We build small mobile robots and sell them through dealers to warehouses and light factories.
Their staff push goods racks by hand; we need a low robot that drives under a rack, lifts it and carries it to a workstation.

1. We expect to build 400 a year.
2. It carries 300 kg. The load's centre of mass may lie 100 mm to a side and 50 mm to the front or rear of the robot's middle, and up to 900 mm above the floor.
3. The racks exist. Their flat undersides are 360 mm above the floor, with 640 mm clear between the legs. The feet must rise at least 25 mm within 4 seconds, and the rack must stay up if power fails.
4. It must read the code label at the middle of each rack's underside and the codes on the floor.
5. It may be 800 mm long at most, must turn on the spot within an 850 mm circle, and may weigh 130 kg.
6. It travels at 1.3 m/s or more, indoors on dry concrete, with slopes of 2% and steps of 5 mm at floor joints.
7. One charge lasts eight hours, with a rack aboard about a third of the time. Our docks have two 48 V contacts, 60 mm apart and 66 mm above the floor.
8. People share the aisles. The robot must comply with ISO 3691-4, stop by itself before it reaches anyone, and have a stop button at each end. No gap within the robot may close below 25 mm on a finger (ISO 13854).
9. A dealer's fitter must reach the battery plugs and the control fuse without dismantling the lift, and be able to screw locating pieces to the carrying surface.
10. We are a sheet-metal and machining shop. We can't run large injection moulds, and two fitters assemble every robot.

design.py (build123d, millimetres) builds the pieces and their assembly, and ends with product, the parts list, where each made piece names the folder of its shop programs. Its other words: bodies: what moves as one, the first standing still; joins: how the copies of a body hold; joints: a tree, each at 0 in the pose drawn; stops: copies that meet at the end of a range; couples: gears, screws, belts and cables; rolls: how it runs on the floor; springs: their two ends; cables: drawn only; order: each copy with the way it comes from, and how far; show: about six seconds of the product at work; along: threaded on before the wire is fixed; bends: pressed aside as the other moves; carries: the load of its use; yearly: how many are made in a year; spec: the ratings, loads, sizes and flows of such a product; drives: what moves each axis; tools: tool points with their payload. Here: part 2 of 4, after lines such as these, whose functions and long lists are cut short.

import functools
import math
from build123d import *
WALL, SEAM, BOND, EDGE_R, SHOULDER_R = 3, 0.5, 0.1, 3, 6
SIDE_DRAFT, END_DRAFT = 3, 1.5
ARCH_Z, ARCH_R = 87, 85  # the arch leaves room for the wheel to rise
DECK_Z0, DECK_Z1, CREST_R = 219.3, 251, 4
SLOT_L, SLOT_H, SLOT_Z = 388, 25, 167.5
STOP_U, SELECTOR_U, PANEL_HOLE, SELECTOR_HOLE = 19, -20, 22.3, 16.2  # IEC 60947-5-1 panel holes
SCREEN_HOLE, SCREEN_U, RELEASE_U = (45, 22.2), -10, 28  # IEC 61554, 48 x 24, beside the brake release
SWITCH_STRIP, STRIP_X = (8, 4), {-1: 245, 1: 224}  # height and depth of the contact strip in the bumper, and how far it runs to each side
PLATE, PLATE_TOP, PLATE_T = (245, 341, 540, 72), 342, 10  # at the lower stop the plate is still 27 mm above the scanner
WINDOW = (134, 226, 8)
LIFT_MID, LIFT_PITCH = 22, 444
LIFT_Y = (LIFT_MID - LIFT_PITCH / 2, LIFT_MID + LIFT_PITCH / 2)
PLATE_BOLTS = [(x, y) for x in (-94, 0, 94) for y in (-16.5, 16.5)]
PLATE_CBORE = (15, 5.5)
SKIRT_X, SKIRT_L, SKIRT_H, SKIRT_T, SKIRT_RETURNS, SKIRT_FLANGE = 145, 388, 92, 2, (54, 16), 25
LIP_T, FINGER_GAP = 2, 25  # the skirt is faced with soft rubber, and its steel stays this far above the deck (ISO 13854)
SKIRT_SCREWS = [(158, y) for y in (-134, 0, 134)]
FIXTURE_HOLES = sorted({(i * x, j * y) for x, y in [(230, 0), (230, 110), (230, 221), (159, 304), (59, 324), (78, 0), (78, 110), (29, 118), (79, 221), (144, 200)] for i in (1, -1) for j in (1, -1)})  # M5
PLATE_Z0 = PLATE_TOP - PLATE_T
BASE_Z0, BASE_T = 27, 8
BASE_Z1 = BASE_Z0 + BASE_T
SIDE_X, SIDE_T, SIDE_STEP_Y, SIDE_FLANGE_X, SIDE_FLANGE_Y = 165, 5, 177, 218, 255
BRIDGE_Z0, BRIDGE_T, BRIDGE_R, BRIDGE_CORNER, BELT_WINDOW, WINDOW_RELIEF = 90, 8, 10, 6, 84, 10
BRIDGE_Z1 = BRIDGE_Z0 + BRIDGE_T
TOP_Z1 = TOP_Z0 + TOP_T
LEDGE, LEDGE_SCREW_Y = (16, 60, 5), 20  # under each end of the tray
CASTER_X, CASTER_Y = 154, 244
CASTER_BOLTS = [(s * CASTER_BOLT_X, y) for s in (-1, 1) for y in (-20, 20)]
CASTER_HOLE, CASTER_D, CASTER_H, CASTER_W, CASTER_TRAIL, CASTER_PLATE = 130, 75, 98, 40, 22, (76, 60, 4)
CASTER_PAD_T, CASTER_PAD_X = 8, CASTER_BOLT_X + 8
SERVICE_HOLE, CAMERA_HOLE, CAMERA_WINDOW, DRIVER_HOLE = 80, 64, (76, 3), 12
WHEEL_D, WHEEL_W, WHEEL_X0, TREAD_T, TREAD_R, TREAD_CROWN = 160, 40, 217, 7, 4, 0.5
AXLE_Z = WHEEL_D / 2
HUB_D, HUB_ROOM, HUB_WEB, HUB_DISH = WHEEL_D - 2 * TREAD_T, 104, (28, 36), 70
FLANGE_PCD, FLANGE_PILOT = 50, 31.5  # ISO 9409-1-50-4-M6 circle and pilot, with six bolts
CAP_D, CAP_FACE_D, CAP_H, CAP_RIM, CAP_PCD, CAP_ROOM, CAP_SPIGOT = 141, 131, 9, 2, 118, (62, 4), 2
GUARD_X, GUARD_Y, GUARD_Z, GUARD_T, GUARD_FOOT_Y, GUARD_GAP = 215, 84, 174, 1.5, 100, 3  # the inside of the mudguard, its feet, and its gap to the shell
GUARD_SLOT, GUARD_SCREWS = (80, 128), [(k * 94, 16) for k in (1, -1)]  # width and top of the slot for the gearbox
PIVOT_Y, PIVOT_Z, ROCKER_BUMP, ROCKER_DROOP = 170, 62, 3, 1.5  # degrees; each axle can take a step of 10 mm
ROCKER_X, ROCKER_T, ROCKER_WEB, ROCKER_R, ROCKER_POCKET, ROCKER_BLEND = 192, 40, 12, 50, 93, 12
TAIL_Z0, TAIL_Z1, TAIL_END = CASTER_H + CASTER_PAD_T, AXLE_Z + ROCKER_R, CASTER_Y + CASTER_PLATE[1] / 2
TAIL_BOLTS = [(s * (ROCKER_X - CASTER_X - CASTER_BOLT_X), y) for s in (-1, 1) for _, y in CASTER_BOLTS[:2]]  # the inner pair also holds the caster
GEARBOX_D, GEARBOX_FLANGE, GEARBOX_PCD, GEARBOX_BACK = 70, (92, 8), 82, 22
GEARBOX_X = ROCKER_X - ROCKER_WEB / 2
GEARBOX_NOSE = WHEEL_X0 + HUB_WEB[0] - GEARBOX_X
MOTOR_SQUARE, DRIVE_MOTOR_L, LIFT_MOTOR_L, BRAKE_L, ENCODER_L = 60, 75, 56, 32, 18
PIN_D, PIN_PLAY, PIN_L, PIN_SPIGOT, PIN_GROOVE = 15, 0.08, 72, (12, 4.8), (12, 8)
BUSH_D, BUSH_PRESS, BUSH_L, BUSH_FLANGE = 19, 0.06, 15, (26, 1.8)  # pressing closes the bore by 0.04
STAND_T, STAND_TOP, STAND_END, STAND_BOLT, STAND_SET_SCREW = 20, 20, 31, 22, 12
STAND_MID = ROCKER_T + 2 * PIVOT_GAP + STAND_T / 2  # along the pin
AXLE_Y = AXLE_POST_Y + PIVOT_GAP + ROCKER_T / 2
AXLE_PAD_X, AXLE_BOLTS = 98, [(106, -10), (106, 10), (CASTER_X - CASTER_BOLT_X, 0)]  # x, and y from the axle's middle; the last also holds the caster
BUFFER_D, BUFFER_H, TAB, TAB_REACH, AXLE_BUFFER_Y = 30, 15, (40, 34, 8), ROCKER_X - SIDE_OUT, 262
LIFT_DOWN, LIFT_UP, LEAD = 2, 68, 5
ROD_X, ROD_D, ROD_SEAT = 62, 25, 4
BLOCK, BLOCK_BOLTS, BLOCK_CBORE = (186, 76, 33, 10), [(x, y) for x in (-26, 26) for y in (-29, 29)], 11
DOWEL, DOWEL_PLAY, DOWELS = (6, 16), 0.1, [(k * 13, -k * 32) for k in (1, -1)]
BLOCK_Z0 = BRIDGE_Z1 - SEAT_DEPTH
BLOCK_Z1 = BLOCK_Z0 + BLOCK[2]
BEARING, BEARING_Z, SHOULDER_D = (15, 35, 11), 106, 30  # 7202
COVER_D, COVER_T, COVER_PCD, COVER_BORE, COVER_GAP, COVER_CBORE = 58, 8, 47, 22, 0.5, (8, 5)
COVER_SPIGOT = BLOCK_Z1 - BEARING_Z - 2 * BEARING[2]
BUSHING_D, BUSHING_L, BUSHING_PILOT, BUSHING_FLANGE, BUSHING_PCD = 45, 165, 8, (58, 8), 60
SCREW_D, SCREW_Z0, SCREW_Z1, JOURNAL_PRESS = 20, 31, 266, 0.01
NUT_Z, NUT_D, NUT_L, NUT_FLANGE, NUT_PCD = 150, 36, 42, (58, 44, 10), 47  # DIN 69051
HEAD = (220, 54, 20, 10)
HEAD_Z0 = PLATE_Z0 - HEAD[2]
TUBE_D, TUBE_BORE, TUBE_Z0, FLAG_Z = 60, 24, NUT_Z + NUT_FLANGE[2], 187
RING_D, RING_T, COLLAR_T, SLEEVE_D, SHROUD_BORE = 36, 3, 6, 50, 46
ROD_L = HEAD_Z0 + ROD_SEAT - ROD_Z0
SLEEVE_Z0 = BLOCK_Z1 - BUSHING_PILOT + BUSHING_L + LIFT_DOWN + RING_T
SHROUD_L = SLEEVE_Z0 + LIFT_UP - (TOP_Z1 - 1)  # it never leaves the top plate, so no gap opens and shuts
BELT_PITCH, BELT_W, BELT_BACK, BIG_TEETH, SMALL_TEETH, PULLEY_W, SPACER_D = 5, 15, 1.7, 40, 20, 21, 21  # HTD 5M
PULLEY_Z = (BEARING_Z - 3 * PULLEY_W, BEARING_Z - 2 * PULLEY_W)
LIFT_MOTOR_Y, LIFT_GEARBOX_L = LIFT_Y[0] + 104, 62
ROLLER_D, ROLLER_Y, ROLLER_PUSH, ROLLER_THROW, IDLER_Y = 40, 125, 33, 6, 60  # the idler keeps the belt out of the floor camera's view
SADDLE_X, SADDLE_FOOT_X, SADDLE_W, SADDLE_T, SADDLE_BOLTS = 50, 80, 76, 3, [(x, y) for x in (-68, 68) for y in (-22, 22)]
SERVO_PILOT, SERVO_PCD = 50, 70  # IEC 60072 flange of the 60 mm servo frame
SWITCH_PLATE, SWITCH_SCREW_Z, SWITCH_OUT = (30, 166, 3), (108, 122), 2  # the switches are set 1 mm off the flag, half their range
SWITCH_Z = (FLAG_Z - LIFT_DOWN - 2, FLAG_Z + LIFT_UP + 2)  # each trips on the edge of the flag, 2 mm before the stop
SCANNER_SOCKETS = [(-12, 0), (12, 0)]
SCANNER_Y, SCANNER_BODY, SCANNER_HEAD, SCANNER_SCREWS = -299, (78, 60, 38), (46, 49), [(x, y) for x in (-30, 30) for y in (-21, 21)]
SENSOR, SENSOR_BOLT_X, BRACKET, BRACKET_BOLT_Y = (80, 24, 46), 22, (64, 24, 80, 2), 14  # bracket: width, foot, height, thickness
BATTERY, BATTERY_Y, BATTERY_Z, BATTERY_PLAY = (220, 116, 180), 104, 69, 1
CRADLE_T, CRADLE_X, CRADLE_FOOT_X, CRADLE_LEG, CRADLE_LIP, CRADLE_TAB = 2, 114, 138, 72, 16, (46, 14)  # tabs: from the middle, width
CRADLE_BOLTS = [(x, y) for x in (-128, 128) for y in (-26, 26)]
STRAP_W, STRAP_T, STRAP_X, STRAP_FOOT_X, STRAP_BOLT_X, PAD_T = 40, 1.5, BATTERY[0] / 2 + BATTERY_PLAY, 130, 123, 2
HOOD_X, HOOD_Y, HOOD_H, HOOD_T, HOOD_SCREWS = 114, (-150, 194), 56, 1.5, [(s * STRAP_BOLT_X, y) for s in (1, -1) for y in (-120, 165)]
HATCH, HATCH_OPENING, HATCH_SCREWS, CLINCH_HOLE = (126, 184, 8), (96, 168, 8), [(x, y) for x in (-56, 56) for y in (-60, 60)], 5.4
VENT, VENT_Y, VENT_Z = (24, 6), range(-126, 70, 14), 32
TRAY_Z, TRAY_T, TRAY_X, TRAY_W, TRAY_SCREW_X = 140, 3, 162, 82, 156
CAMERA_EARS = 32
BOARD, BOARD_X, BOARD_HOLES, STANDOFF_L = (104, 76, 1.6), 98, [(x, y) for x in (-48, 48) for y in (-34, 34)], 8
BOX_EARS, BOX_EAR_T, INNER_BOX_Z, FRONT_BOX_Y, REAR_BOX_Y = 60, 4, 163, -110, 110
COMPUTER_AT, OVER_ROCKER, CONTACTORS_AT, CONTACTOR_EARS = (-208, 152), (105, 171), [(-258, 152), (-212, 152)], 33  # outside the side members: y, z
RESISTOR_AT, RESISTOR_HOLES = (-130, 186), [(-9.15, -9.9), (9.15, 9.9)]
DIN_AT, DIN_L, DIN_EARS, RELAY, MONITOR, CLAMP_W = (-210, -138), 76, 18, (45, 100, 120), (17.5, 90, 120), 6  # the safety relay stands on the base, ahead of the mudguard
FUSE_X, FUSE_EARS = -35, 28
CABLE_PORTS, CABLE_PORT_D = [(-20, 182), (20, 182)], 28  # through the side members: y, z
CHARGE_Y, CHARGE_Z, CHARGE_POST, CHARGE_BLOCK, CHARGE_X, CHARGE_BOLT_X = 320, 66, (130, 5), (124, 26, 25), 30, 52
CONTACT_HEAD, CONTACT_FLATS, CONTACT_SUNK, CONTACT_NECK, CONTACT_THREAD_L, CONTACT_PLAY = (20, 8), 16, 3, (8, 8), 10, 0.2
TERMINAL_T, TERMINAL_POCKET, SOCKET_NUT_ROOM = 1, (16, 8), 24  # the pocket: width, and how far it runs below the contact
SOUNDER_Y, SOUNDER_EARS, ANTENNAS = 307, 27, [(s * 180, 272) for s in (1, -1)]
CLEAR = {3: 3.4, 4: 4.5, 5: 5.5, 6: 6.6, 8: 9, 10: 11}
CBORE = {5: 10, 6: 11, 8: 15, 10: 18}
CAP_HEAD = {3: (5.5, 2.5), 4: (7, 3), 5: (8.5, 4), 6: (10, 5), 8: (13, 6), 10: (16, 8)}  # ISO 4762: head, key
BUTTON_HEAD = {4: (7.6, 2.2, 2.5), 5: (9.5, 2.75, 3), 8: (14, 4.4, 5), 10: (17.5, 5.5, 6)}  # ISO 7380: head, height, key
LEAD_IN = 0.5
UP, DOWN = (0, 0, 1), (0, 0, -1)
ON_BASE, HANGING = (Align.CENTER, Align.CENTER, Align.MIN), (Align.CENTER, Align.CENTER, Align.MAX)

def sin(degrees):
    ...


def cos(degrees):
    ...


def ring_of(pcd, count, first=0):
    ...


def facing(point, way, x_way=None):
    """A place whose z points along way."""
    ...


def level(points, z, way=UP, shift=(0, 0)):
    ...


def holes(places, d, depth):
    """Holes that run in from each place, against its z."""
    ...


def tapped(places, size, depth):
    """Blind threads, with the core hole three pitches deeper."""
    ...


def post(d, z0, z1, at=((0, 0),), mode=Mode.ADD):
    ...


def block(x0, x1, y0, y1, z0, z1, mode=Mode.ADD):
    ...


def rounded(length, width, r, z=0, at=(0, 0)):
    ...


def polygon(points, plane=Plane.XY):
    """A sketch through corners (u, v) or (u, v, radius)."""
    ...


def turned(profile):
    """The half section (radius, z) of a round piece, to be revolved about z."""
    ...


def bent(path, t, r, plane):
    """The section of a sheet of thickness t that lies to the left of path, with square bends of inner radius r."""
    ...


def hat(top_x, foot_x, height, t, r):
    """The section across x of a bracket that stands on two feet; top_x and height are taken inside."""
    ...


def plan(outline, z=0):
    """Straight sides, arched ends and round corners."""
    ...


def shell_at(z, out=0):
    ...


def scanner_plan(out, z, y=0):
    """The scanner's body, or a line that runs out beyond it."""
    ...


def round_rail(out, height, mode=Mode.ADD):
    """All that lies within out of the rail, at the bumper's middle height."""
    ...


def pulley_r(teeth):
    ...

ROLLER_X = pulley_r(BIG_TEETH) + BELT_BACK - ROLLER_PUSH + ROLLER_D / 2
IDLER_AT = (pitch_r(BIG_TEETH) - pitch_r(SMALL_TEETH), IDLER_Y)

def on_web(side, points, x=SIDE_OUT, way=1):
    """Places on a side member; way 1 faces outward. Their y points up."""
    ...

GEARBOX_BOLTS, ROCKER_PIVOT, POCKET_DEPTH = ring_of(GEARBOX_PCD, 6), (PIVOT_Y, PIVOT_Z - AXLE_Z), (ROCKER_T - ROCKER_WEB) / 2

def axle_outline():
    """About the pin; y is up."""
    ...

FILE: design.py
AXLE_THREADS = [facing((s * x, TAIL_Z0 - PIVOT_Z, ROCKER_T / 2 + y), (0, -1, 0)) for s in (1, -1) for x, y in AXLE_BOLTS]


def make_front_axle():
    """Dips under the tongue of the front bridge, and has an arm over each caster."""
    with BuildPart() as axle:
        extrude(axle_outline(), ROCKER_T)
        holes(level([(0, 0)], ROCKER_T), BUSH_D, ROCKER_T)
        holes(AXLE_THREADS, 8, TAIL_Z1 - TAIL_Z0)
    return axle.part


AXLE_PAD_BOLTS, AXLE_PAD_THREADS = [(x - CASTER_X, y + CASTER_Y - AXLE_Y) for x, y in AXLE_BOLTS], CASTER_BOLTS[1:]


def make_axle_pad():
    """Lies under an arm of the front axle and carries a caster, whose swivel is at the origin. It is turned over for the right side."""
    x, y, inner = CASTER_PAD_X, CASTER_PLATE[1] / 2, AXLE_PAD_X - CASTER_X
    front, back = (CASTER_Y - AXLE_Y + k * ROCKER_T / 2 for k in (-1, 1))
    with BuildPart() as pad:
        extrude(polygon([(inner, front, 4), (x, front, 6), (x, y, 6), (-x, y, 6), (-x, back, 4), (inner, back, 4)]), CASTER_PAD_T)
        holes(level(AXLE_PAD_BOLTS, CASTER_PAD_T), CLEAR[8], CASTER_PAD_T)
        holes(level(AXLE_PAD_THREADS, CASTER_PAD_T), 8, CASTER_PAD_T)
    return pad.part


PAD_BOLTS, PAD_THREADS = [(ROCKER_X - CASTER_X + x, y) for x, y in TAIL_BOLTS], CASTER_BOLTS[:2]


def make_caster_pad():
    """Reaches in from the rocker's tail to carry a rear caster, whose swivel is at the origin."""
    inner, outer = -CASTER_PAD_X, ROCKER_X + ROCKER_T / 2 - CASTER_X
    with BuildPart() as pad:
        extrude(rounded(outer - inner, CASTER_PLATE[1], 6, 0, ((inner + outer) / 2, 0)), CASTER_PAD_T)
        holes(level(PAD_BOLTS, CASTER_PAD_T), CLEAR[8], CASTER_PAD_T)
        holes(level(PAD_THREADS, CASTER_PAD_T), 8, CASTER_PAD_T)
    return pad.part


def make_pivot_bush():
    """Pressed into the rocker; its flange lies below z = 0."""
    flange, t = BUSH_FLANGE
    r, out, c = PIN_D / 2, (BUSH_D + BUSH_PRESS) / 2, LEAD_IN
    with BuildPart() as bush:
        revolve(turned([(r + c, -t), (flange / 2, -t), (flange / 2, 0), (out, 0), (out, BUSH_L - c), (out - c, BUSH_L), (r, BUSH_L), (r, c - t)]), Axis.Z)
    return bush.part


def make_pivot_pin():
    """Its spigot stands in the frame, up to the shoulder at z = 0. The stand's set screw bears in the groove."""
    (spigot, length), (floor, wide), r, c = PIN_SPIGOT, PIN_GROOVE, (PIN_D - PIN_PLAY) / 2, LEAD_IN
    nose, z0, z1 = (spigot - PIN_PLAY / 2) / 2, STAND_MID - wide / 2, STAND_MID + wide / 2
    with BuildPart() as pin:
        revolve(turned([(0, -length), (nose - c, -length), (nose, c - length), (nose, 0), (r - c, 0), (r, c), (r, z0), (floor / 2, z0), (floor / 2, z1), (r, z1), (r, PIN_L - 2 * c), (r - 2 * c, PIN_L), (0, PIN_L)]), Axis.Z)
    return pin.part


def stand_outline():
    foot = BASE_Z1 - PIVOT_Z
    return polygon([(-STAND_END, foot), (STAND_END, foot), (STAND_END, STAND_TOP, 2), (-STAND_END, STAND_TOP, 2)])


*STAND_HOLES, STAND_THREAD = [facing((x, STAND_TOP, STAND_T / 2), (0, 1, 0)) for x in (-STAND_BOLT, STAND_BOLT, 0)]
STAND_H = PIVOT_Z + STAND_TOP - BASE_Z1


def make_pivot_stand():
    """Holds the outer end of a pivot pin, which lies along z."""
    with BuildPart() as stand:
        extrude(stand_outline(), STAND_T)
        holes(level([(0, 0)], STAND_T), PIN_D, STAND_T)
        holes(STAND_HOLES, CLEAR[8], STAND_H)
        holes([STAND_THREAD], 6, STAND_TOP)
    return stand.part


GUARD_H = GUARD_Z - BASE_Z1


def make_mudguard():
    """Closes the wheel's well toward the inside. It stands on the base; y runs outward, and its edge follows the shell."""
    (slot, top), t = GUARD_SLOT, GUARD_T
    edge = lambda z: (shell_at(BASE_Z1 + z)[0] - WALL - GUARD_GAP - GUARD_X, z)
    with BuildPart() as guard:
        extrude(Pos(0, 2 * t) * hat(GUARD_Y, GUARD_FOOT_Y, GUARD_H, t, t), WHEEL_W, dir=(0, 1, 0))
        extrude(bent([(0, 2 * t), (0, GUARD_H), (WHEEL_W, GUARD_H)], t, t, Plane.YZ), GUARD_Y - 2 * t, both=True)
        extrude(polygon([(-t, 0), edge(0), edge(GUARD_H + t), (-t, GUARD_H + t)], Plane.YZ), GUARD_FOOT_Y, both=True, mode=Mode.INTERSECT)
        with BuildSketch(Plane.XZ) as opening:
            SlotOverall(2 * (top - BASE_Z1), slot, rotation=90)
        extrude(opening.sketch, t, mode=Mode.SUBTRACT)
        holes(level(GUARD_SCREWS, t), CLEAR[5], t)  # oversize for M4: the frame is a weldment
    return guard.part


FLANGE_BOLTS, CAP_SCREWS, CAP_THREAD_L = ring_of(FLANGE_PCD, 6, 30), ring_of(CAP_PCD, 6), 11


def make_wheel_hub():
    """z runs outward from the wheel's inner face. The gearbox reaches into it, up to the web. The rim is knurled to key the tread."""
    (web0, web1), c = HUB_WEB, LEAD_IN
    with BuildPart() as hub:
        revolve(turned([(HUB_ROOM / 2, 0), (HUB_D / 2, 0), (HUB_D / 2, WHEEL_W), (HUB_DISH / 2, WHEEL_W), (HUB_DISH / 2, web1), (FLANGE_PILOT / 2, web1), (FLANGE_PILOT / 2, web0 + c),
                        (FLANGE_PILOT / 2 + c, web0), (HUB_ROOM / 2, web0, 2)]), Axis.Z)
        holes(level(FLANGE_BOLTS, web1), CLEAR[6], web1 - web0)
        tapped(level(CAP_SCREWS, WHEEL_W), 4, CAP_THREAD_L)
    return hub.part


def tread_profile(inner):
    r, edge = WHEEL_D / 2, WHEEL_D / 2 - TREAD_CROWN
    return [(inner, 0), (edge, 0, TREAD_R), (r, WHEEL_W / 2), (edge, WHEEL_W, TREAD_R), (inner, WHEEL_W)]


def make_tread():
    with BuildPart() as tread:
        revolve(turned(tread_profile(HUB_D / 2)), Axis.Z)
    return tread.part


def make_wheel_cap():
    room, deep = CAP_ROOM
    pilot = HUB_DISH / 2 - 0.1
    with BuildPart() as cap:
        revolve(turned([(0, deep), (room / 2, deep), (room / 2, -CAP_SPIGOT), (pilot - LEAD_IN, -CAP_SPIGOT), (pilot, LEAD_IN - CAP_SPIGOT), (pilot, 0), (CAP_D / 2, 0), (CAP_D / 2, CAP_RIM),
                        (CAP_FACE_D / 2, CAP_H), (0, CAP_H)]), Axis.Z)
        holes(level(CAP_SCREWS, CAP_H), CLEAR[4], CAP_H)
    return cap.part


# ======== Lift
ROD_PLACES = [(s * ROD_X, 0) for s in (1, -1)]
BUSHING_BOLTS = [(x + u, v) for x, _ in ROD_PLACES for u, v in ring_of(BUSHING_PCD, 4, 45)]
COVER_SCREWS, NUT_BOLTS = ring_of(COVER_PCD, 4, 45), ring_of(NUT_PCD, 4, 45)
BUSHING_THREAD_L, TUBE_THREAD_L, ROD_THREAD_L = 14, 17, 22
SWITCH_SCREWS = [facing((0, -BLOCK[1] / 2, z - BLOCK_Z0), (0, -1, 0)) for z in SWITCH_SCREW_Z]
DOWEL_DEPTH = BRIDGE_Z0 + DOWEL[1] + 1 - BLOCK_Z0


def make_lift_block():
    length, width, high, r = BLOCK
    with BuildPart() as piece:
        extrude(rounded(length, width, r), high)
        holes(level([(0, 0)], high), BEARING[1], BLOCK_Z1 - BEARING_Z)
        holes(level([(0, 0)], high), SHOULDER_D, high)
        holes(level(ROD_PLACES, high), BUSHING_D, high)
        holes(level(BLOCK_BOLTS, high), CLEAR[8], high)
        holes(level(BLOCK_BOLTS, high), CBORE[8] - 1, BLOCK_CBORE)
        holes(level(DOWELS, 0, DOWN), DOWEL[0] + DOWEL_PLAY, DOWEL_DEPTH)
        tapped(level(BUSHING_BOLTS, high), 6, BUSHING_THREAD_L)
        holes(level(COVER_SCREWS, high), CLEAR[4], high)
        holes(level(COVER_SCREWS, 0, DOWN), *COVER_CBORE)
        tapped(SWITCH_SCREWS, 4, 8)
    return piece.part


def make_bearing_cover():
    """Its spigot clamps the outer rings, so its flange stands clear of the block. Its screws come from below, since the ball nut stays on its screw above it. z = 0 is the spigot's end."""
    r, z, c = BEARING[1] / 2 - 0.05, COVER_SPIGOT + COVER_GAP, LEAD_IN
    top = COVER_SPIGOT + COVER_T
    with BuildPart() as cover:
        revolve(turned([(SHOULDER_D / 2, 0), (r - c, 0), (r, c), (r, z), (COVER_D / 2, z), (COVER_D / 2, top), (COVER_BORE / 2, top), (COVER_BORE / 2, z), (SHOULDER_D / 2, z)]), Axis.Z)
        holes(level(COVER_SCREWS, top), 4, COVER_T)
    return cover.part


def make_pulley_spacer():
    with BuildPart() as spacer:
        post(SPACER_D, 0, PULLEY_W)
        post(BEARING[0] + 0.1, 0, PULLEY_W, mode=Mode.SUBTRACT)
    return spacer.part


TUBE_L, NUT_ROOM = HEAD_Z0 - TUBE_Z0, (NUT_D + 0.2, NUT_L - NUT_FLANGE[2] + 2)


def make_push_tube():
    room, deep = NUT_ROOM
    with BuildPart() as tube:
        revolve(turned([(room / 2 + LEAD_IN, 0), (TUBE_D / 2, 0), (TUBE_D / 2, TUBE_L), (TUBE_BORE / 2, TUBE_L), (TUBE_BORE / 2, deep), (room / 2, deep), (room / 2, LEAD_IN)]), Axis.Z)
        tapped(level(NUT_BOLTS, 0, DOWN), 6, TUBE_THREAD_L)
        tapped(level(NUT_BOLTS, TUBE_L), 6, TUBE_THREAD_L)
        holes([facing((0, -TUBE_D / 2, FLAG_Z - TUBE_Z0), (0, -1, 0))], 5, TUBE_D / 2)  # for the switch flag
    return tube.part


def make_guide_rod():
    r, c = ROD_D / 2, 1
    with BuildPart() as rod:
        revolve(turned([(0, 0), (r - c, 0), (r, c), (r, ROD_L - c), (r - c, ROD_L), (0, ROD_L)]), Axis.Z)
        tapped(level([(0, 0)], 0, DOWN) + level([(0, 0)], ROD_L), 10, ROD_THREAD_L)
    return rod.part


def make_stop_collar():
    with BuildPart() as collar:
        post(RING_D, 0, COLLAR_T)
        holes(level([(0, 0)], COLLAR_T), CLEAR[10], COLLAR_T)
    return collar.part


SLEEVE_L = HEAD_Z0 - SLEEVE_Z0
SLEEVE_SCREW = facing((SLEEVE_D / 2, 0, SLEEVE_L / 2), (1, 0, 0))


def make_stop_sleeve():
    """Its shoulder, at z = 0, is the lower stop; the shroud below covers the bushing through the whole stroke."""
    with BuildPart() as sleeve:
        post(SLEEVE_D, -SHROUD_L, SLEEVE_L)
        post(SHROUD_BORE, -SHROUD_L, 0, mode=Mode.SUBTRACT)
        post(ROD_D + 0.1, 0, SLEEVE_L, mode=Mode.SUBTRACT)
        holes([SLEEVE_SCREW], 4, SLEEVE_D / 2)
    return sleeve.part


def make_buffer_ring():
    with BuildPart() as ring:
        post(RING_D, 0, RING_T)
        post(ROD_D + 0.4, 0, RING_T, mode=Mode.SUBTRACT)
    return ring.part


HEAD_CBORE = {6: 7, 10: 11}


def make_lift_head():
    length, width, t, r = HEAD
    with BuildPart() as head:
        extrude(rounded(length, width, r), t)
        holes(level(ROD_PLACES, 0, DOWN), ROD_D + 0.05, ROD_SEAT)  # the rods are bought ground
        for size, points in ((10, ROD_PLACES), (6, NUT_BOLTS)):
            holes(level(points, t), CLEAR[size], t)
            holes(level(points, t), CBORE[size], HEAD_CBORE[size])
        holes(level(PLATE_BOLTS, t), 8, t)
    return head.part


HEAD_BOLTS = [(x, y + lift) for lift in LIFT_Y for x, y in PLATE_BOLTS]
SKIRT_THREADS = [(s * x, LIFT_MID + y) for s in (1, -1) for x, y in SKIRT_SCREWS]


def make_lifting_plate():
    with BuildPart() as plate:
        extrude(plan(PLATE), PLATE_T)
        extrude(rounded(*WINDOW), PLATE_T, mode=Mode.SUBTRACT)
        holes(level(HEAD_BOLTS, PLATE_T), CLEAR[8], PLATE_T)
        holes(level(HEAD_BOLTS, PLATE_T), *PLATE_CBORE)
        holes(level(FIXTURE_HOLES + SKIRT_THREADS, PLATE_T), 5, PLATE_T)
    return plate.part


def skirt_path(inset):
    """A long return at one end and a short one at the other."""
    x, y, (long, short) = SKIRT_X - inset, SKIRT_L / 2 - inset, SKIRT_RETURNS
    return [(SKIRT_X - long, -y), (x, -y), (x, y), (SKIRT_X - short, y)]


def make_lift_skirt():
    """Hangs from the plate at z = 0."""
    x, t, high = SKIRT_X - LIP_T, SKIRT_T, PLATE_Z0 - LIFT_DOWN - DECK_Z1 - FINGER_GAP
    with BuildPart() as skirt:
        extrude(bent(skirt_path(LIP_T), t, t, Plane.XY.offset(-high)), high - 4 * t, dir=UP)
        extrude(bent([(x, -high), (x, -t), (SKIRT_X + SKIRT_FLANGE, -t)], t, t, Plane.XZ), SKIRT_L / 2 - 14, both=True)
        holes(level(SKIRT_SCREWS, 0), CLEAR[5] + 0.5, t)
    return skirt.part


def make_skirt_lip():
    """Goes on down into the well, and folds away from a finger."""
    with BuildPart() as lip:
        extrude(bent(skirt_path(0), LIP_T, 2 * SKIRT_T, Plane.XY.offset(-SKIRT_H)), SKIRT_H - 4 * SKIRT_T, dir=UP)
    return lip.part


SERVO_BOLTS, SADDLE_H = ring_of(SERVO_PCD, 4, 45), BRIDGE_Z0 + 2 - BASE_Z1


def make_motor_saddle():
    """Carries the lift motor over the belts; its slots set the short belt's tension."""
    with BuildPart() as saddle:
        extrude(hat(SADDLE_X, SADDLE_FOOT_X, SADDLE_H, SADDLE_T, SADDLE_T), SADDLE_W / 2, both=True)
        holes(level([(0, 0)], SADDLE_H + SADDLE_T), SERVO_PILOT + 0.3, SADDLE_T)
        holes(level(SERVO_BOLTS, SADDLE_H + SADDLE_T), CLEAR[5], SADDLE_T)
        with BuildSketch() as slots:
            with Locations(*SADDLE_BOLTS):
                SlotCenterToCenter(8, CLEAR[6], rotation=90)
        extrude(slots.sketch, SADDLE_T, mode=Mode.SUBTRACT)
    return saddle.part


def make_switch_plate():
    """Stands on the side of the rear lift block; y is the height above the bridge."""
    width, length, t = SWITCH_PLATE
    with BuildPart() as plate:
        extrude(rounded(width, length, 4, 0, (0, length / 2 + 3)), t)
        holes(level([(0, z - BRIDGE_Z1) for z in SWITCH_SCREW_Z], t), CLEAR[4], t)
        holes(level([(0, z - BRIDGE_Z1) for z in SWITCH_Z], t), 8, t)
    return plate.part


# ======== Trays, boards and charging contacts
CRADLE_H = BATTERY_Z - CRADLE_T - BASE_Z1


def make_battery_cradle():
    """Bridges the long belt; two lips and four tabs keep the battery from sliding."""
    t, x, y = CRADLE_T, STRAP_X, BATTERY[1] / 2 + BATTERY_PLAY
    with BuildPart() as cradle:
        extrude(hat(CRADLE_X, CRADLE_FOOT_X, CRADLE_H, t, t), CRADLE_LEG / 2, both=True)
        extrude(bent([(-y - t, CRADLE_H + CRADLE_LIP), (-y - t, CRADLE_H), (y + t, CRADLE_H), (y + t, CRADLE_H + CRADLE_LIP)], t, t, Plane.YZ), CRADLE_X - 14, both=True)
        for s in (1, -1):
            section = bent([(-x - t, CRADLE_H + CRADLE_LIP), (-x - t, CRADLE_H), (x + t, CRADLE_H), (x + t, CRADLE_H + CRADLE_LIP)], t, t, Plane.XZ.offset(s * CRADLE_TAB[0]))
            extrude(section, CRADLE_TAB[1] / 2, both=True)
        holes(level([(ROLLER_X, ROLLER_Y - BATTERY_Y)], CRADLE_H + t), 52, t)  # for a spanner on the tension roller
        holes(level(CRADLE_BOLTS, t), CLEAR[5] + 0.5, t)
    return cradle.part


STRAP_H = BATTERY_Z + BATTERY[2] + PAD_T - TOP_Z1


def make_battery_strap():
    with BuildPart() as strap:
        extrude(hat(STRAP_X, STRAP_FOOT_X, STRAP_H, STRAP_T, STRAP_T), STRAP_W / 2, both=True)
        holes(level([(s * STRAP_BOLT_X, 0) for s in (1, -1)], STRAP_T), CLEAR[5], STRAP_T)
    return strap.part


def make_strap_pad():
    """The strap squeezes a third out of it."""
    with BuildPart() as pad:
        extrude(rounded(BATTERY[0] - 20, STRAP_W - 4, 3), PAD_T + 1)
    return pad.part

def make_well_cover():
    """Keeps hands and dirt from the belts, boards and battery. It is notched over the strap and the upper limit switch."""
    (y0, y1), t = HOOD_Y, HOOD_T
    with BuildPart() as cover:
        extrude(Pos(0, (y0 + y1) / 2) * hat(HOOD_X, STRAP_FOOT_X, HOOD_H, t, t), (y1 - y0) / 2 - 2 * t, both=True)
        extrude(bent([(y0, SEAM), (y0, HOOD_H), (y1, HOOD_H), (y1, SEAM)], t, t, Plane.YZ), HOOD_X - 2 * t, both=True)
        block(-STRAP_FOOT_X, STRAP_FOOT_X, BATTERY_Y - STRAP_W / 2 - 2, BATTERY_Y + STRAP_W / 2 + 2, 0, 7, Mode.SUBTRACT)
        block(-6, 6, y1 - t, y1 + t, 0, SWITCH_Z[1] + 6 - TOP_Z1, Mode.SUBTRACT)
        with BuildSketch(Plane.YZ) as vents:
            with Locations(*[(y, VENT_Z) for y in VENT_Y]):
                SlotOverall(*VENT, rotation=90)
        extrude(vents.sketch, STRAP_FOOT_X, both=True, mode=Mode.SUBTRACT)
        extrude(rounded(*HATCH_OPENING, HOOD_H), t, mode=Mode.SUBTRACT)
        holes(level(HATCH_SCREWS, HOOD_H + t), CLINCH_HOLE, t)
        holes(level(HOOD_SCREWS, t), CLEAR[5], t)
    return cover.part


def make_service_hatch():
    """Comes out through the plate's window; under it lie the battery's plugs and the 5 A fuse."""
    with BuildPart() as hatch:
        extrude(rounded(*HATCH), HOOD_T)
        holes(level([(0, 0)], HOOD_T), CAMERA_HOLE, HOOD_T)
        holes(level(HATCH_SCREWS, HOOD_T), CLEAR[4], HOOD_T)
    return hatch.part


SENSOR_BOLTS = [facing((s * SENSOR_BOLT_X, BRACKET[3], SLOT_Z - BRIDGE_Z1), (0, 1, 0)) for s in (1, -1)]


def make_sensor_bracket():
    """Stands at the edge of the front bridge, and holds the obstacle sensor behind the lens."""
    width, foot, high, t = BRACKET
    with BuildPart() as bracket:
        extrude(bent([(0, high), (0, 0), (foot, 0)], t, t, Plane.YZ), width / 2, both=True)
        holes(level([(s * SENSOR_BOLT_X, BRACKET_BOLT_Y) for s in (1, -1)], t) + SENSOR_BOLTS, CLEAR[4], t)
    return bracket.part


STANDOFFS = [(s * BOARD_X + x, y) for s in (1, -1) for x, y in BOARD_HOLES]
CAMERA_SCREWS = {1: [(0, k * CAMERA_EARS) for k in (1, -1)], -1: [(k * CAMERA_EARS, 0) for k in (1, -1)]}
FUSE_SCREWS = [(FUSE_X, k * FUSE_EARS) for k in (1, -1)]
TRAY_THREADS = CAMERA_SCREWS[1] + CAMERA_SCREWS[-1] + FUSE_SCREWS
TRAY_SCREWS = [(s * TRAY_SCREW_X, k * LEDGE_SCREW_Y) for s in (1, -1) for k in (1, -1)]


def make_electronics_tray():
    """Lies on two ledges above the drive motors, with a camera on each face and a board on each side."""
    with BuildPart() as tray:
        extrude(rounded(2 * TRAY_X, TRAY_W, 4), TRAY_T)
        holes(level(TRAY_SCREWS, TRAY_T), CLEAR[5], TRAY_T)  # oversize for M4: the frame is a weldment
        holes(level(STANDOFFS, TRAY_T), 4.2, TRAY_T)
        holes(level(TRAY_THREADS, TRAY_T), 3, TRAY_T)
    return tray.part


def bare_board():
    length, width, t = BOARD
    with BuildPart() as board:
        extrude(rounded(length, width, 2), t)
        holes(level(BOARD_HOLES, t), 3.2, t)
    return board.part


def make_controller_board():
    return bare_board()


def make_power_board():
    return bare_board()


CHARGE_CBORE = 10
CHARGE_POLES, CHARGE_BOLTS = [(s * CHARGE_X, 0) for s in (1, -1)], [(s * CHARGE_BOLT_X, 0) for s in (1, -1)]
CONTACT_Z = CHARGE_BLOCK[2] - CONTACT_SUNK
TERMINAL_Z = CONTACT_Z - CONTACT_NECK[1]


def contact_pocket(x):
    """Keeps a contact from turning, by its flats."""
    return rounded(CONTACT_FLATS + CONTACT_PLAY, CONTACT_HEAD[0] + 2 * CONTACT_PLAY, 4, CONTACT_Z, (x, 0))


def terminal_pocket(x):
    """Keeps a terminal from turning and from the frame; it is open at the top, which is toward -y, for the lead."""
    (width, below), length = TERMINAL_POCKET, CHARGE_BLOCK[1] + 4
    return rounded(width, length, 6, 0, (x, below - length / 2))


def make_charge_block():
    length, width, t = CHARGE_BLOCK
    with BuildPart() as piece:
        extrude(rounded(length, width, 4), t)
        for x, _ in CHARGE_POLES:
            extrude(contact_pocket(x), CONTACT_SUNK, mode=Mode.SUBTRACT)
            extrude(terminal_pocket(x), TERMINAL_Z, mode=Mode.SUBTRACT)
        holes(level(CHARGE_POLES, t), CONTACT_NECK[0] + CONTACT_PLAY, t)
        holes(level([(0, 0)], t), SELECTOR_HOLE, t)
        holes(level(CHARGE_BOLTS, t), CLEAR[5], t)
        holes(level(CHARGE_BOLTS, t), CBORE[5], CHARGE_CBORE)
    return piece.part


def make_charge_contact():
    """The terminal is screwed to the end of its neck, copper on copper."""
    (head, t), (neck, length) = CONTACT_HEAD, CONTACT_NECK
    with BuildPart() as contact:
        revolve(turned([(0, -length), (neck / 2, -length), (neck / 2, 0), (head / 2, 0), (head / 2, t - 1), (head / 2 - 1, t), (0, t)]), Axis.Z)
        block(-CONTACT_FLATS / 2, CONTACT_FLATS / 2, -head, head, -length, t, Mode.INTERSECT)
        tapped(level([(0, 0)], -length, DOWN), 5, CONTACT_THREAD_L)
    return contact.part


def socket(key, top, depth):
    with BuildSketch(Plane.XY.offset(top)) as hexagon:
        RegularPolygon(key / 2, 6, major_radius=False)
    extrude(hexagon.sketch, -depth, mode=Mode.SUBTRACT)


def shank(d, length):
    return [(0, -length), (d / 2 - 0.5, -length), (d / 2, 0.5 - length), (d / 2, 0)]


@functools.cache
def make_cap_screw(d, length):
    head, key = CAP_HEAD[d]
    with BuildPart() as screw:
        revolve(turned(shank(d, length) + [(head / 2, 0), (head / 2, 0.9 * d), (head / 2 - 0.1 * d, d), (0, d)]), Axis.Z)
        socket(key, d, 0.55 * d)
    return screw.part


@functools.cache
def make_button_screw(d, length, flange=None):
    head, high, key = BUTTON_HEAD[d]
    with BuildPart() as screw:
        revolve(turned(shank(d, length) + [(head / 2, 0), (head / 2, 0.15 * high), (0.42 * head, 0.55 * high), (0.62 * key, high), (0, high)]), Axis.Z)
        if flange:
            post(flange, 0, d / 5)
        socket(key, high, 0.6 * high)
    return screw.part


def make_threaded_rod(d, length):
    with BuildPart() as rod:
        post(d, -length, 0)
    return rod.part


def make_set_screw(d, length):
    with BuildPart() as screw:
        revolve(turned(shank(d, length) + [(0, 0)]), Axis.Z)
        socket(d / 2, 0, d / 2)
    return screw.part


def hexagon(across, z0, z1):
    with BuildSketch(Plane.XY.offset(z0)) as sketch:
        RegularPolygon(across / 2, 6, major_radius=False)
    extrude(sketch.sketch, z1 - z0)


def make_nut(d, across, high):
    with BuildPart() as nut:
        hexagon(across, 0, high)
        post(d, 0, high, mode=Mode.SUBTRACT)
    return nut.part


def make_clinch_nut():
    """Its shank stands in the sheet, whose face is z = 0."""
    with BuildPart() as nut:
        post(7.9, 0, 2)
        post(CLINCH_HOLE, -0.9, 0)
        post(4, -0.9, 2, mode=Mode.SUBTRACT)
    return nut.part


def make_dowel():
    (d, length), c = DOWEL, 0.6
    with BuildPart() as dowel:
        revolve(turned([(0, 0), (d / 2 - c, 0), (d / 2, c), (d / 2, length - c), (d / 2 - c, length), (0, length)]), Axis.Z)
    return dowel.part


def make_pulley_nut():
    with BuildPart() as nut:
        post(22, 0, 8)
        block(-9.5, 9.5, -9.5, 9.5, 0, 8, Mode.INTERSECT)
        post(12, 0, 8, mode=Mode.SUBTRACT)
    return nut.part


def make_cable_terminal():
    """A ring for an M5 screw; its insulated barrel points along x."""
    with BuildPart() as terminal:
        post(11, 0, TERMINAL_T)
        block(0, 12, -3, 3, 0, TERMINAL_T)
        with Locations(facing((8, 0, 4.2), (1, 0, 0))):
            Cylinder(4, 14, align=ON_BASE)
        post(5.3, 0, TERMINAL_T, mode=Mode.SUBTRACT)
    return terminal.part


def make_ring(bore, outside, high):
    """A washer, a standoff or one ring of a bearing."""
    with BuildPart() as ring:
        post(outside, 0, high)
        post(bore, 0, high, mode=Mode.SUBTRACT)
    return ring.part


def make_rubber_buffer():
    with BuildPart() as buffer:
        revolve(turned(shank(8, TAB[2]) + [(BUFFER_D / 2, 0), (BUFFER_D / 2, BUFFER_H, 3), (0, BUFFER_H)]), Axis.Z)
    return buffer.part


def make_grommet():
    r = CABLE_PORT_D / 2
    with BuildPart() as grommet:
        revolve(turned([(r - 3, 2, 1.5), (r + 2.5, 2, 1.5), (r + 2.5, 0), (r, 0), (r, -SIDE_T), (r + 2.5, -SIDE_T), (r + 2.5, -SIDE_T - 2, 1.5), (r - 3, -SIDE_T - 2, 1.5)]), Axis.Z)
    return grommet.part


def make_hole_plug():
    """Its barbed skirt snaps over the base plate, whose underside is z = 0."""
    r, t = SERVICE_HOLE / 2 - 0.1, BASE_T + 0.1
    with BuildPart() as plug:
        revolve(turned([(0, -1.5), (r + 3, -1.5), (r + 3, 0), (r, 0), (r, t), (r + 0.6, t), (r - 0.6, t + 2.5), (r - 1.2, t + 2.5), (r - 1.2, 0), (0, 0)]), Axis.Z)
        for angle in (0, 45, 90, 135):
            with Locations(Pos(0, 0, 0.5) * Rot(0, 0, angle)):
                Box(SERVICE_HOLE + 4, 3, 10, align=ON_BASE, mode=Mode.SUBTRACT)
    return plug.part


# A caster: z = 0 is the face that it is bolted by, and its wheel trails toward +y.
CASTER_DROP, RACE_D, RACE_H, KINGPIN = CASTER_H - CASTER_D / 2, 52, 9, (14, 22)


def make_caster_plate():
    length, width, t = CASTER_PLATE
    with BuildPart() as plate:
        extrude(rounded(length, width, 6), -t)
        post(RACE_D, -t - 3, -t)
        post(KINGPIN[0], -t - 3 - RACE_H - 0.1, -t)
        post(KINGPIN[1], -t - 6 - RACE_H, -t - 3 - RACE_H - 0.1)
        holes(level(CASTER_BOLTS, 0), CLEAR[8], t)
    return plate.part


def make_caster_fork():
    top, inside = -CASTER_PLATE[2] - 3.02, CASTER_W / 2 + 0.5
    leg = [(-10, top - 4), (10, top - 4), (CASTER_TRAIL + 11, -CASTER_DROP + 6, 20), (CASTER_TRAIL + 11, -CASTER_DROP - 10, 8), (CASTER_TRAIL - 8, -CASTER_DROP - 10, 8), (-10, top - 22)]
    with BuildPart() as fork:
        post(RACE_D, top - RACE_H, top)
        for s in (1, -1):
            extrude(polygon(leg, Plane.YZ.offset(s * inside)), 3.5, dir=(s, 0, 0))
        post(KINGPIN[0] + 0.1, top - RACE_H, top, mode=Mode.SUBTRACT)
        with Locations(facing((0, CASTER_TRAIL, -CASTER_DROP), (1, 0, 0))):
            Cylinder(5, 2 * inside + 7.6)
    return fork.part


def make_caster_wheel():
    r, w = CASTER_D / 2, CASTER_W / 2
    with BuildPart() as wheel:
        revolve(turned([(5.05, -w - 0.4), (10, -w - 0.4), (12, 2 - w), (r - 9, 2 - w), (r - 8, -w), (r, -w, 4), (r, w, 4), (r - 8, w), (r - 9, w - 2), (12, w - 2), (10, w + 0.4), (5.05, w + 0.4)]), Axis.Z)
    return wheel.part


# Gearmotors: z = 0 is the face that the gearbox is bolted by, and the output points along +z.
ROTOR_D, SHAFT_D, SUN_D, CARRIER_D, TAIL_D, AIR = 32, 14, 10, 52, 8, 0.05
OUTPUT_SHOULDER_D = 17  # of the lift gearbox's shaft; the end screw clamps the motor pulley against it


def servo_square(z0, z1, notch=True):
    """A length of the 60 mm servo frame; its corners are fluted for the flange screws."""
    extrude(rounded(MOTOR_SQUARE, MOTOR_SQUARE, 6, z0), z1 - z0)
    if notch:
        for x, y in SERVO_BOLTS:
            block(0.8 * x, 1.3 * x, 0.8 * y, 1.3 * y, z0, z1, Mode.SUBTRACT)


def make_wheel_gearbox():
    (flange, t), nose_end = GEARBOX_FLANGE, GEARBOX_NOSE - 4
    with BuildPart() as gearbox:
        revolve(turned([(0, -14), (32, -14), (32, -t), (flange / 2, -t), (flange / 2, 0), (GEARBOX_D / 2 - 0.02, 0), (GEARBOX_D / 2 - 0.02, nose_end - 1), (GEARBOX_D / 2 - 1, nose_end), (0, nose_end)]), Axis.Z)
        servo_square(-GEARBOX_BACK, -14, False)
        post(CARRIER_D + 2 * AIR, -t, nose_end, mode=Mode.SUBTRACT)
        post(CARRIER_D + 8, 10, 20, mode=Mode.SUBTRACT)
        post(63.4, GEARBOX_NOSE - 14.5, nose_end, mode=Mode.SUBTRACT)
        post(SHAFT_D + 2, -GEARBOX_BACK, 0, mode=Mode.SUBTRACT)
        holes(level(GEARBOX_BOLTS, 0), CLEAR[5], t)
    return gearbox.part


def make_wheel_flange():
    """The planet carrier, with the wheel's flange and pilot."""
    with BuildPart() as carrier:
        post(CARRIER_D, AIR - GEARBOX_FLANGE[1], GEARBOX_NOSE)
        post(CARRIER_D + 7.8, 10 + AIR, 20 - AIR)
        post(63, GEARBOX_NOSE - 14, GEARBOX_NOSE)
        post(FLANGE_PILOT - 0.03, GEARBOX_NOSE, GEARBOX_NOSE + 5)
        post(SUN_D + 0.4, -GEARBOX_FLANGE[1], 12, mode=Mode.SUBTRACT)
        holes(level(FLANGE_BOLTS, GEARBOX_NOSE), 6, 12)
    return carrier.part


def make_lift_gearbox():
    with BuildPart() as gearbox:
        servo_square(-12, 0, False)
        post(MOTOR_SQUARE - 1, 14 - LIFT_GEARBOX_L, -12)
        servo_square(-LIFT_GEARBOX_L, 14 - LIFT_GEARBOX_L, False)
        post(SERVO_PILOT, 0, 3)
        post(40 + 2 * AIR, -42, -20, mode=Mode.SUBTRACT)
        post(OUTPUT_SHOULDER_D + 2 * AIR, -20, 3, mode=Mode.SUBTRACT)
        post(SHAFT_D + 2, -LIFT_GEARBOX_L, -42, mode=Mode.SUBTRACT)
        holes(level(SERVO_BOLTS, 0), 5, 11)
    return gearbox.part


LIFT_GEARBOX_Z = BASE_Z1 + SADDLE_H + SADDLE_T
KEY = (5, 16)  # DIN 6885


def keyseat(r, z, width=KEY[0], length=KEY[1]):
    with BuildSketch(Plane.YZ.offset(r - 3)) as slot:
        with Locations((0, z)):
            SlotOverall(length, width, rotation=90)
    return slot.sketch


def make_lift_output():
    end = LIFT_GEARBOX_Z - PULLEY_Z[1]
    with BuildPart() as shaft:
        post(40, AIR - 42, -20 - AIR)
        post(OUTPUT_SHOULDER_D, -21, end - PULLEY_W)
        post(SHAFT_D, end - PULLEY_W, end - 0.5)
        holes(level([(0, 0)], end - 0.5), 6, 14)
        post(SUN_D + 0.4, -42, -26, mode=Mode.SUBTRACT)
        extrude(keyseat(SHAFT_D / 2, end - PULLEY_W / 2), 4, mode=Mode.SUBTRACT)
    return shaft.part


def make_key():
    with BuildPart() as key:
        extrude(keyseat(3, 0), KEY[0])
    return key.part


def make_motor(length):
    """Housing and stator; z = 0 is its flange, and the socket of its power lead is on top, toward +y."""
    with BuildPart() as motor:
        servo_square(-7, 0, False)
        servo_square(-length, -7)
        post(8.5, -12, -7, SERVO_BOLTS)
        block(-11, 11, MOTOR_SQUARE / 2, MOTOR_SQUARE / 2 + 12, 6 - length, 28 - length)
        post(ROTOR_D + 1, 10 - length, -12, mode=Mode.SUBTRACT)
        post(SHAFT_D + 2 * AIR, -length, 0, mode=Mode.SUBTRACT)
    return motor.part


def make_rotor(length, reach):
    """Magnets on the shaft, which ends in the sun gear."""
    with BuildPart() as rotor:
        post(ROTOR_D, 10 + AIR - length, -12 - AIR)
        post(SHAFT_D, 1 - length, reach - 22)
        post(SUN_D, 0, reach)
        post(TAIL_D, -length - BRAKE_L - 8, 0)
    return rotor.part


def make_brake():
    with BuildPart() as brake:
        servo_square(-BRAKE_L, 0)
        post(TAIL_D + 0.4, -BRAKE_L, 0, mode=Mode.SUBTRACT)
    return brake.part


def make_encoder():
    with BuildPart() as encoder:
        post(54, -ENCODER_L, 0)
        block(-8, 8, 20, 37, 2 - ENCODER_L, -2)
        post(TAIL_D + 0.4, -9, 0, mode=Mode.SUBTRACT)
    return encoder.part


def make_ball_screw():
    """Bought with its end machined; z is the height above the floor."""
    with BuildPart() as screw:
        revolve(turned([(0, SCREW_Z0), (5.5, SCREW_Z0), (6, SCREW_Z0 + 0.5), (6, PULLEY_Z[0] + 1), (7, PULLEY_Z[0] + 1), (BEARING[0] / 2, PULLEY_Z[0] + 1.5), (BEARING[0] / 2, BEARING_Z + 2 * BEARING[2]),
                        (SCREW_D / 2, BEARING_Z + 2 * BEARING[2]), (SCREW_D / 2, SCREW_Z1 - 1), (SCREW_D / 2 - 1, SCREW_Z1), (0, SCREW_Z1)]), Axis.Z)
        post(BEARING[0] + JOURNAL_PRESS, BEARING_Z, BEARING_Z + 2 * BEARING[2])
        for z in PULLEY_Z:
            extrude(keyseat(BEARING[0] / 2, z + PULLEY_W / 2), 4, mode=Mode.SUBTRACT)
    return screw.part


def make_ball_nut():
    flange, flats, t = NUT_FLANGE
    with BuildPart() as nut:
        post(flange, 0, t)
        block(-flats / 2, flats / 2, -flange, flange, 0, t, Mode.INTERSECT)
        post(NUT_D, t, NUT_L)
        post(SCREW_D + 0.1, 0, NUT_L, mode=Mode.SUBTRACT)
        holes(level(NUT_BOLTS, t), CLEAR[6], t)
    return nut.part


def make_ball_bushing():
    side, t = BUSHING_FLANGE
    with BuildPart() as bushing:
        post(BUSHING_D - 0.02, -BUSHING_PILOT, BUSHING_L - BUSHING_PILOT)
        extrude(rounded(side, side, 6), t)
        post(ROD_D + 0.04, -BUSHING_PILOT, BUSHING_L, mode=Mode.SUBTRACT)
        holes(level(ring_of(BUSHING_PCD, 4, 45), t), CLEAR[6], t)
    return bushing.part


def make_pulley(teeth, bore, keyed=True):
    """A keyed pulley has one flange, at z = 0, so that it slides into its belt; the idler has two."""
    r, rim = pulley_r(teeth), 2
    with BuildPart() as pulley:
        with BuildSketch() as toothed:
            Circle(r)
            with PolarLocations(r - 0.5, teeth):
                Circle(1.55, mode=Mode.SUBTRACT)
        extrude(toothed.sketch, PULLEY_W)
        post(2 * r + 6, 0, rim)
        if keyed:
            block(0, bore / 2 + 2.3, -KEY[0] / 2, KEY[0] / 2, 0, PULLEY_W, Mode.SUBTRACT)
        else:
            post(2 * r + 6, PULLEY_W - rim, PULLEY_W)
        post(bore, 0, PULLEY_W, mode=Mode.SUBTRACT)
    return pulley.part


def belt_loop(wheels, out):
    """The line round wheels (x, y, radius), taken anticlockwise; a negative radius presses on the belt's back."""
    spans = []
    for (x0, y0, r0), (x1, y1, r1) in zip(wheels, wheels[1:] + wheels[:1]):
        heading = math.degrees(math.atan2(y1 - y0, x1 - x0) - math.asin((r1 - r0) / math.hypot(x1 - x0, y1 - y0)))
        spans.append([(x + (r + out) * sin(heading), y - (r + out) * cos(heading)) for x, y, r in ((x0, y0, r0), (x1, y1, r1))] + [(cos(heading), sin(heading))])
    with BuildSketch() as sketch:
        with BuildLine():
            for (start, end, way), (after, _, _) in zip(spans, spans[1:] + spans[:1]):
                Line(start, end)
                TangentArc(end, after, tangent=way)
        make_face()
    return sketch.sketch


def make_belt(wheels):
    with BuildPart() as belt:
        extrude(belt_loop(wheels, BELT_BACK), BELT_W)
        extrude(belt_loop(wheels, 0.02), BELT_W, mode=Mode.SUBTRACT)
    return belt.part


LONG_BELT = [(0, LIFT_Y[0], pulley_r(BIG_TEETH)), (*IDLER_AT, pulley_r(SMALL_TEETH)), (ROLLER_X, ROLLER_Y, -ROLLER_D / 2 - BELT_BACK - 0.02), (0, LIFT_Y[1], pulley_r(BIG_TEETH))]
SHORT_BELT = [(0, LIFT_Y[0], pulley_r(BIG_TEETH)), (0, LIFT_MOTOR_Y, pulley_r(SMALL_TEETH))]
ROLLER_Z, ROLLER_BORE, IDLER_BORE, STUD_H, STUD_SEAT = PULLEY_Z[0] + 1.5 - BASE_Z1, 30.1, 17.1, 31, 22


def make_roller_eccentric():
    with BuildPart() as stud:
        post(34, 0, ROLLER_Z - 0.1)
        post(ROLLER_BORE - 0.1, 0, STUD_H)
        hexagon(32, ROLLER_Z + 18.1, STUD_H)
        post(8.4, 0, STUD_H, [(0, ROLLER_THROW)], Mode.SUBTRACT)
        post(14, STUD_SEAT, STUD_H, [(0, ROLLER_THROW)], Mode.SUBTRACT)
    return stud.part


def make_idler_stud():
    z = PULLEY_Z[0] - BASE_Z1
    with BuildPart() as stud:
        post(22, 0, STUD_H)
        post(22, z - 0.1, z + PULLEY_W + 0.1, mode=Mode.SUBTRACT)
        post(IDLER_BORE - 0.1, 0, STUD_H)
        post(6.4, 0, STUD_H, mode=Mode.SUBTRACT)
        post(CBORE[6], STUD_SEAT, STUD_H, mode=Mode.SUBTRACT)
    return stud.part


def make_proximity_switch():
    """M8 x 1; its sensing face looks along -z."""
    with BuildPart() as switch:
        post(8, -SWITCH_PLATE[2] - SWITCH_OUT, 20)
        post(5, 20, 25)
    return switch.part


def make_scanner():
    high, (d, tall) = SCANNER_BODY[2], SCANNER_HEAD
    with BuildPart() as scanner:
        extrude(scanner_plan(0, 0), high)
        chamfer(scanner.edges().group_by(Axis.Z)[-1], 1)
        revolve(turned([(0, high), (d / 2 + 2, high), (d / 2 + 2, high + 3), (d / 2, high + 4), (d / 2 - 0.5, high + tall - 5), (d / 2, high + tall - 5), (d / 2, high + tall, 1.5), (0, high + tall)]), Axis.Z)
        post(7, high - 3, high, SCANNER_SCREWS, Mode.SUBTRACT)
        post(12, -10, 0, SCANNER_SOCKETS)
        holes(level(SCANNER_SCREWS, 0, DOWN), 4, 9)
    return scanner.part


def make_obstacle_sensor():
    """Its back is z = 0, and it looks along z."""
    length, high, deep = SENSOR
    with BuildPart() as sensor:
        extrude(rounded(length, high, 3), deep)
        extrude(rounded(length - 16, high - 8, 2, deep - 1), 1, mode=Mode.SUBTRACT)
        block(-length / 2 - 8, length / 2 + 8, -6, 6, 6, 18)  # a socket at each end
        holes(level([(s * SENSOR_BOLT_X, 0) for s in (1, -1)], 0, DOWN), 4, 8)
    return sensor.part


def make_camera():
    """A code reader with its ring of lamps; it looks along z."""
    with BuildPart() as camera:
        extrude(rounded(2 * CAMERA_EARS + 10, 16, 4), 3)
        extrude(rounded(46, 46, 5), 42)
        post(44, 42, 56)
        post(24, 50, 56, mode=Mode.SUBTRACT)
        post(16, 50, 55)
        block(-6, 6, 23, 29, 14, 26)  # socket
        holes(level(CAMERA_SCREWS[-1], 3), CLEAR[3], 3)
    return camera.part


def make_battery():
    length, width, high = BATTERY
    with BuildPart() as battery:
        extrude(rounded(length, width, 6), high)
        chamfer(battery.edges().filter_by(Plane.XY), 2)
        for x in (-70, 70):
            block(x - 25, x + 25, 26, 48, high - 14, high, Mode.SUBTRACT)  # grips
        block(-90, -40, -width / 2 - 12, -width / 2, high - 58, high - 36)  # socket of the load
        block(40, 70, -width / 2 - 12, -width / 2, high - 54, high - 40)  # socket of the key and data lines
        block(74, 98, -width / 2 - 12, -width / 2, high - 58, high - 36)  # socket of the charger, within reach of the hatch
    return battery.part


def make_wall_box(length, high, deep, fins, below=(), ends=()):
    """A unit on a flange with two ears, its plugs along the lower edge or at both ends."""
    with BuildPart() as box:
        extrude(rounded(2 * BOX_EARS + 10, high, 3), BOX_EAR_T)
        extrude(rounded(length, high, 3), deep)
        for k in range(fins):
            x = (k - (fins - 1) / 2) * length / (fins + 1)
            block(x - 2, x + 2, -high, high, deep - 6, deep, Mode.SUBTRACT)
        for x in below:
            block(x - 7, x + 7, -high / 2 - 8, -high / 2, deep / 2 - 7, deep / 2 + 5)
        for y in ends:
            block(-length / 2 - 8, length / 2 + 8, y - 6, y + 6, deep / 2 - 7, deep / 2 + 5)
        holes(level([(k * BOX_EARS, 0) for k in (1, -1)], BOX_EAR_T), CLEAR[4], BOX_EAR_T)
    return box.part


def make_din_rail():
    """EN 60715, 35 x 7.5."""
    with BuildPart() as rail:
        extrude(polygon([(-12.5, 1), (-12.5, 7.5), (-17.5, 7.5), (-17.5, 6.5), (-13.5, 6.5), (-13.5, 0), (13.5, 0), (13.5, 6.5), (17.5, 6.5), (17.5, 7.5), (12.5, 7.5), (12.5, 1)], Plane.YZ), DIN_L / 2, both=True)
        holes(level([(k * DIN_EARS, 0) for k in (1, -1)], 1), CLEAR[4], 1)
    return rail.part


def make_rail_unit(width, length, high):
    """Snaps over the lips of the rail; its terminals are on the two shoulders."""
    half = [(17.5, 7.5), (17.5, 6.5), (17, 6.5), (17.5, 4.5), (length / 2, 4.5), (length / 2, high - 20), (length / 3, high - 20), (length / 3, high)]
    with BuildPart() as unit:
        extrude(polygon(half + [(-u, v) for u, v in half[::-1]], Plane.YZ), width / 2, both=True)
    return unit.part


def make_fuse_holder():
    """A terminal at each end, and the fuse under a cap between them. It stands on its ears, clear of the screw tips in the tray."""
    with BuildPart() as holder:
        extrude(rounded(12, 2 * FUSE_EARS + 10, 4), 3)
        extrude(rounded(16, 44, 2), 24)
        extrude(rounded(10, 14, 2), 32)
        block(-8, 8, -22, 22, 0, 1, Mode.SUBTRACT)
        holes(level([(0, k * FUSE_EARS) for k in (1, -1)], 3), CLEAR[3], 3)
    return holder.part


def make_resistor():
    """In an aluminium housing, with a solder tag at each end."""
    with BuildPart() as resistor:
        block(-13.5, 13.5, -7, 7, 0, 14.5)
        for x, y in RESISTOR_HOLES:
            block(x - 4.35, x + 4.35, 0, math.copysign(14, y), 0, 2.4)
        block(-25, 25, -1.5, 1.5, 5, 9)
        holes(level(RESISTOR_HOLES, 2.4), 3.3, 2.4)
    return resistor.part


def make_cable_clip():
    """Its pad is stuck on at z = 0, and the cable runs through the loop along x."""
    with BuildPart() as clip:
        extrude(rounded(16, 20, 1), 1)
        extrude(polygon([(-9, 0), (9, 0), (9, 17, 4), (-9, 17, 4)], Plane.YZ), 3, both=True)
        extrude(polygon([(-8, 1), (8, 1), (8, 16, 3), (-8, 16, 3)], Plane.YZ), 3, both=True, mode=Mode.SUBTRACT)
    return clip.part


def make_contactor():
    with BuildPart() as contactor:
        extrude(rounded(16, 2 * CONTACTOR_EARS + 12, 7), 3)
        post(44, 0, 48)
        post(9, 48, 55, [(0, -11), (0, 11)])
        holes(level([(0, k * CONTACTOR_EARS) for k in (1, -1)], 3), CLEAR[4], 3)
    return contactor.part


def make_sounder():
    with BuildPart() as sounder:
        extrude(rounded(2 * SOUNDER_EARS + 10, 12, 5), 3)
        post(40, 0, 20)
        post(8, 16, 20, mode=Mode.SUBTRACT)
        holes(level([(k * SOUNDER_EARS, 0) for k in (1, -1)], 3), CLEAR[4], 3)
    return sounder.part


def make_antenna():
    with BuildPart() as antenna:
        revolve(turned([(0, 0), (12, 0), (11, 16, 4), (0, 16)]), Axis.Z)
    return antenna.part


def make_contact_strip(end):
    height, depth = SWITCH_STRIP
    with BuildPart() as strip:
        round_rail(BOND + depth, height)
        round_rail(BOND, height, Mode.SUBTRACT)
        block(-STRIP_X[end], STRIP_X[end], -400, 0, 0, 100, Mode.INTERSECT)
    return strip.part


# Panel controls: z = 0 is the panel's face.
STOP_HEAD, STOP_HIGH, GASKET_T = 35, 24, 0.8


def make_stop_button():
    r = STOP_HEAD / 2
    with BuildPart() as button:
        revolve(turned([(0, -28), (10, -28), (10, -20), (11, -20), (11, GASKET_T), (14, GASKET_T), (14, 7), (11, 7), (11, 12), (r, 13), (r, STOP_HIGH - 1, 3.5), (0, STOP_HIGH)]), Axis.Z)
    return button.part


def make_selector():
    with BuildPart() as selector:
        revolve(turned([(0, -32), (7, -32), (7, -16), (8, -16), (8, GASKET_T), (10, GASKET_T), (10, 3), (9, 4), (0, 4)]), Axis.Z)
        with Locations(Pos(0, 0, 4) * Rot(0, 0, 35)):
            Box(5, 17, 7, align=ON_BASE)
    return selector.part


def make_key_switch():
    with BuildPart() as switch:
        revolve(turned([(0, -32), (7, -32), (7, -16), (8, -16), (8, GASKET_T), (10, GASKET_T), (10, 3), (9, 4), (6, 4), (6, 7), (0, 7)]), Axis.Z)
        block(-1, 1, -3.5, 3.5, -4, 7, Mode.SUBTRACT)
    return switch.part


def make_charging_socket():
    with BuildPart() as inlet:
        revolve(turned([(0, -34), (8, -34), (8, 0), (11, 0), (11, 3), (0, 3)]), Axis.Z)
        holes(level([(k * 3.5, 0) for k in (1, -1)], 3), 3, 12)
    return inlet.part


def make_screen():
    width, high = SCREEN_HOLE
    with BuildPart() as screen:
        extrude(rounded(48, 24, 3), 3)
        extrude(rounded(width - 0.4, high - 0.4, 3.2), -26)
        extrude(rounded(40, 16, 1, 2.6), 1, mode=Mode.SUBTRACT)
        for k in (1, -1):  # spring catches
            extrude(polygon([(k * (high / 2 - 1), -WALL - 0.1), (k * (high / 2 + 0.5), -WALL - 0.1), (k * (high / 2 - 1), -WALL - 9)], Plane.YZ), 4, both=True)
    return screen.part


# ======== Where the copies stand
SIDES, ENDS = (1, -1), (-1, 1)  # left, right; front, rear
HOME = Location()
TURNED = [Rot(0, 0, 0), Rot(0, 0, 180)]  # front, rear


def on_axle(side, x):
    """z points outward and y up."""
    return on_web(side, [(0, AXLE_Z)], x)[0]


def within(frames, places):
    return [frame * place for frame in frames for place in places]


def lifted(frames, *heights):
    return [frame * Pos(0, 0, z) for frame in frames for z in heights]


def on_flank(side):
    """The shell's side at the middle of a wheel arch."""
    return facing((side * (shell_at(ARCH_Z)[0] + 0.1), 0, ARCH_Z), (side * cos(SIDE_DRAFT), 0, sin(SIDE_DRAFT)), (0, side, 0))


GEARBOXES = [on_axle(s, GEARBOX_X) for s in SIDES]
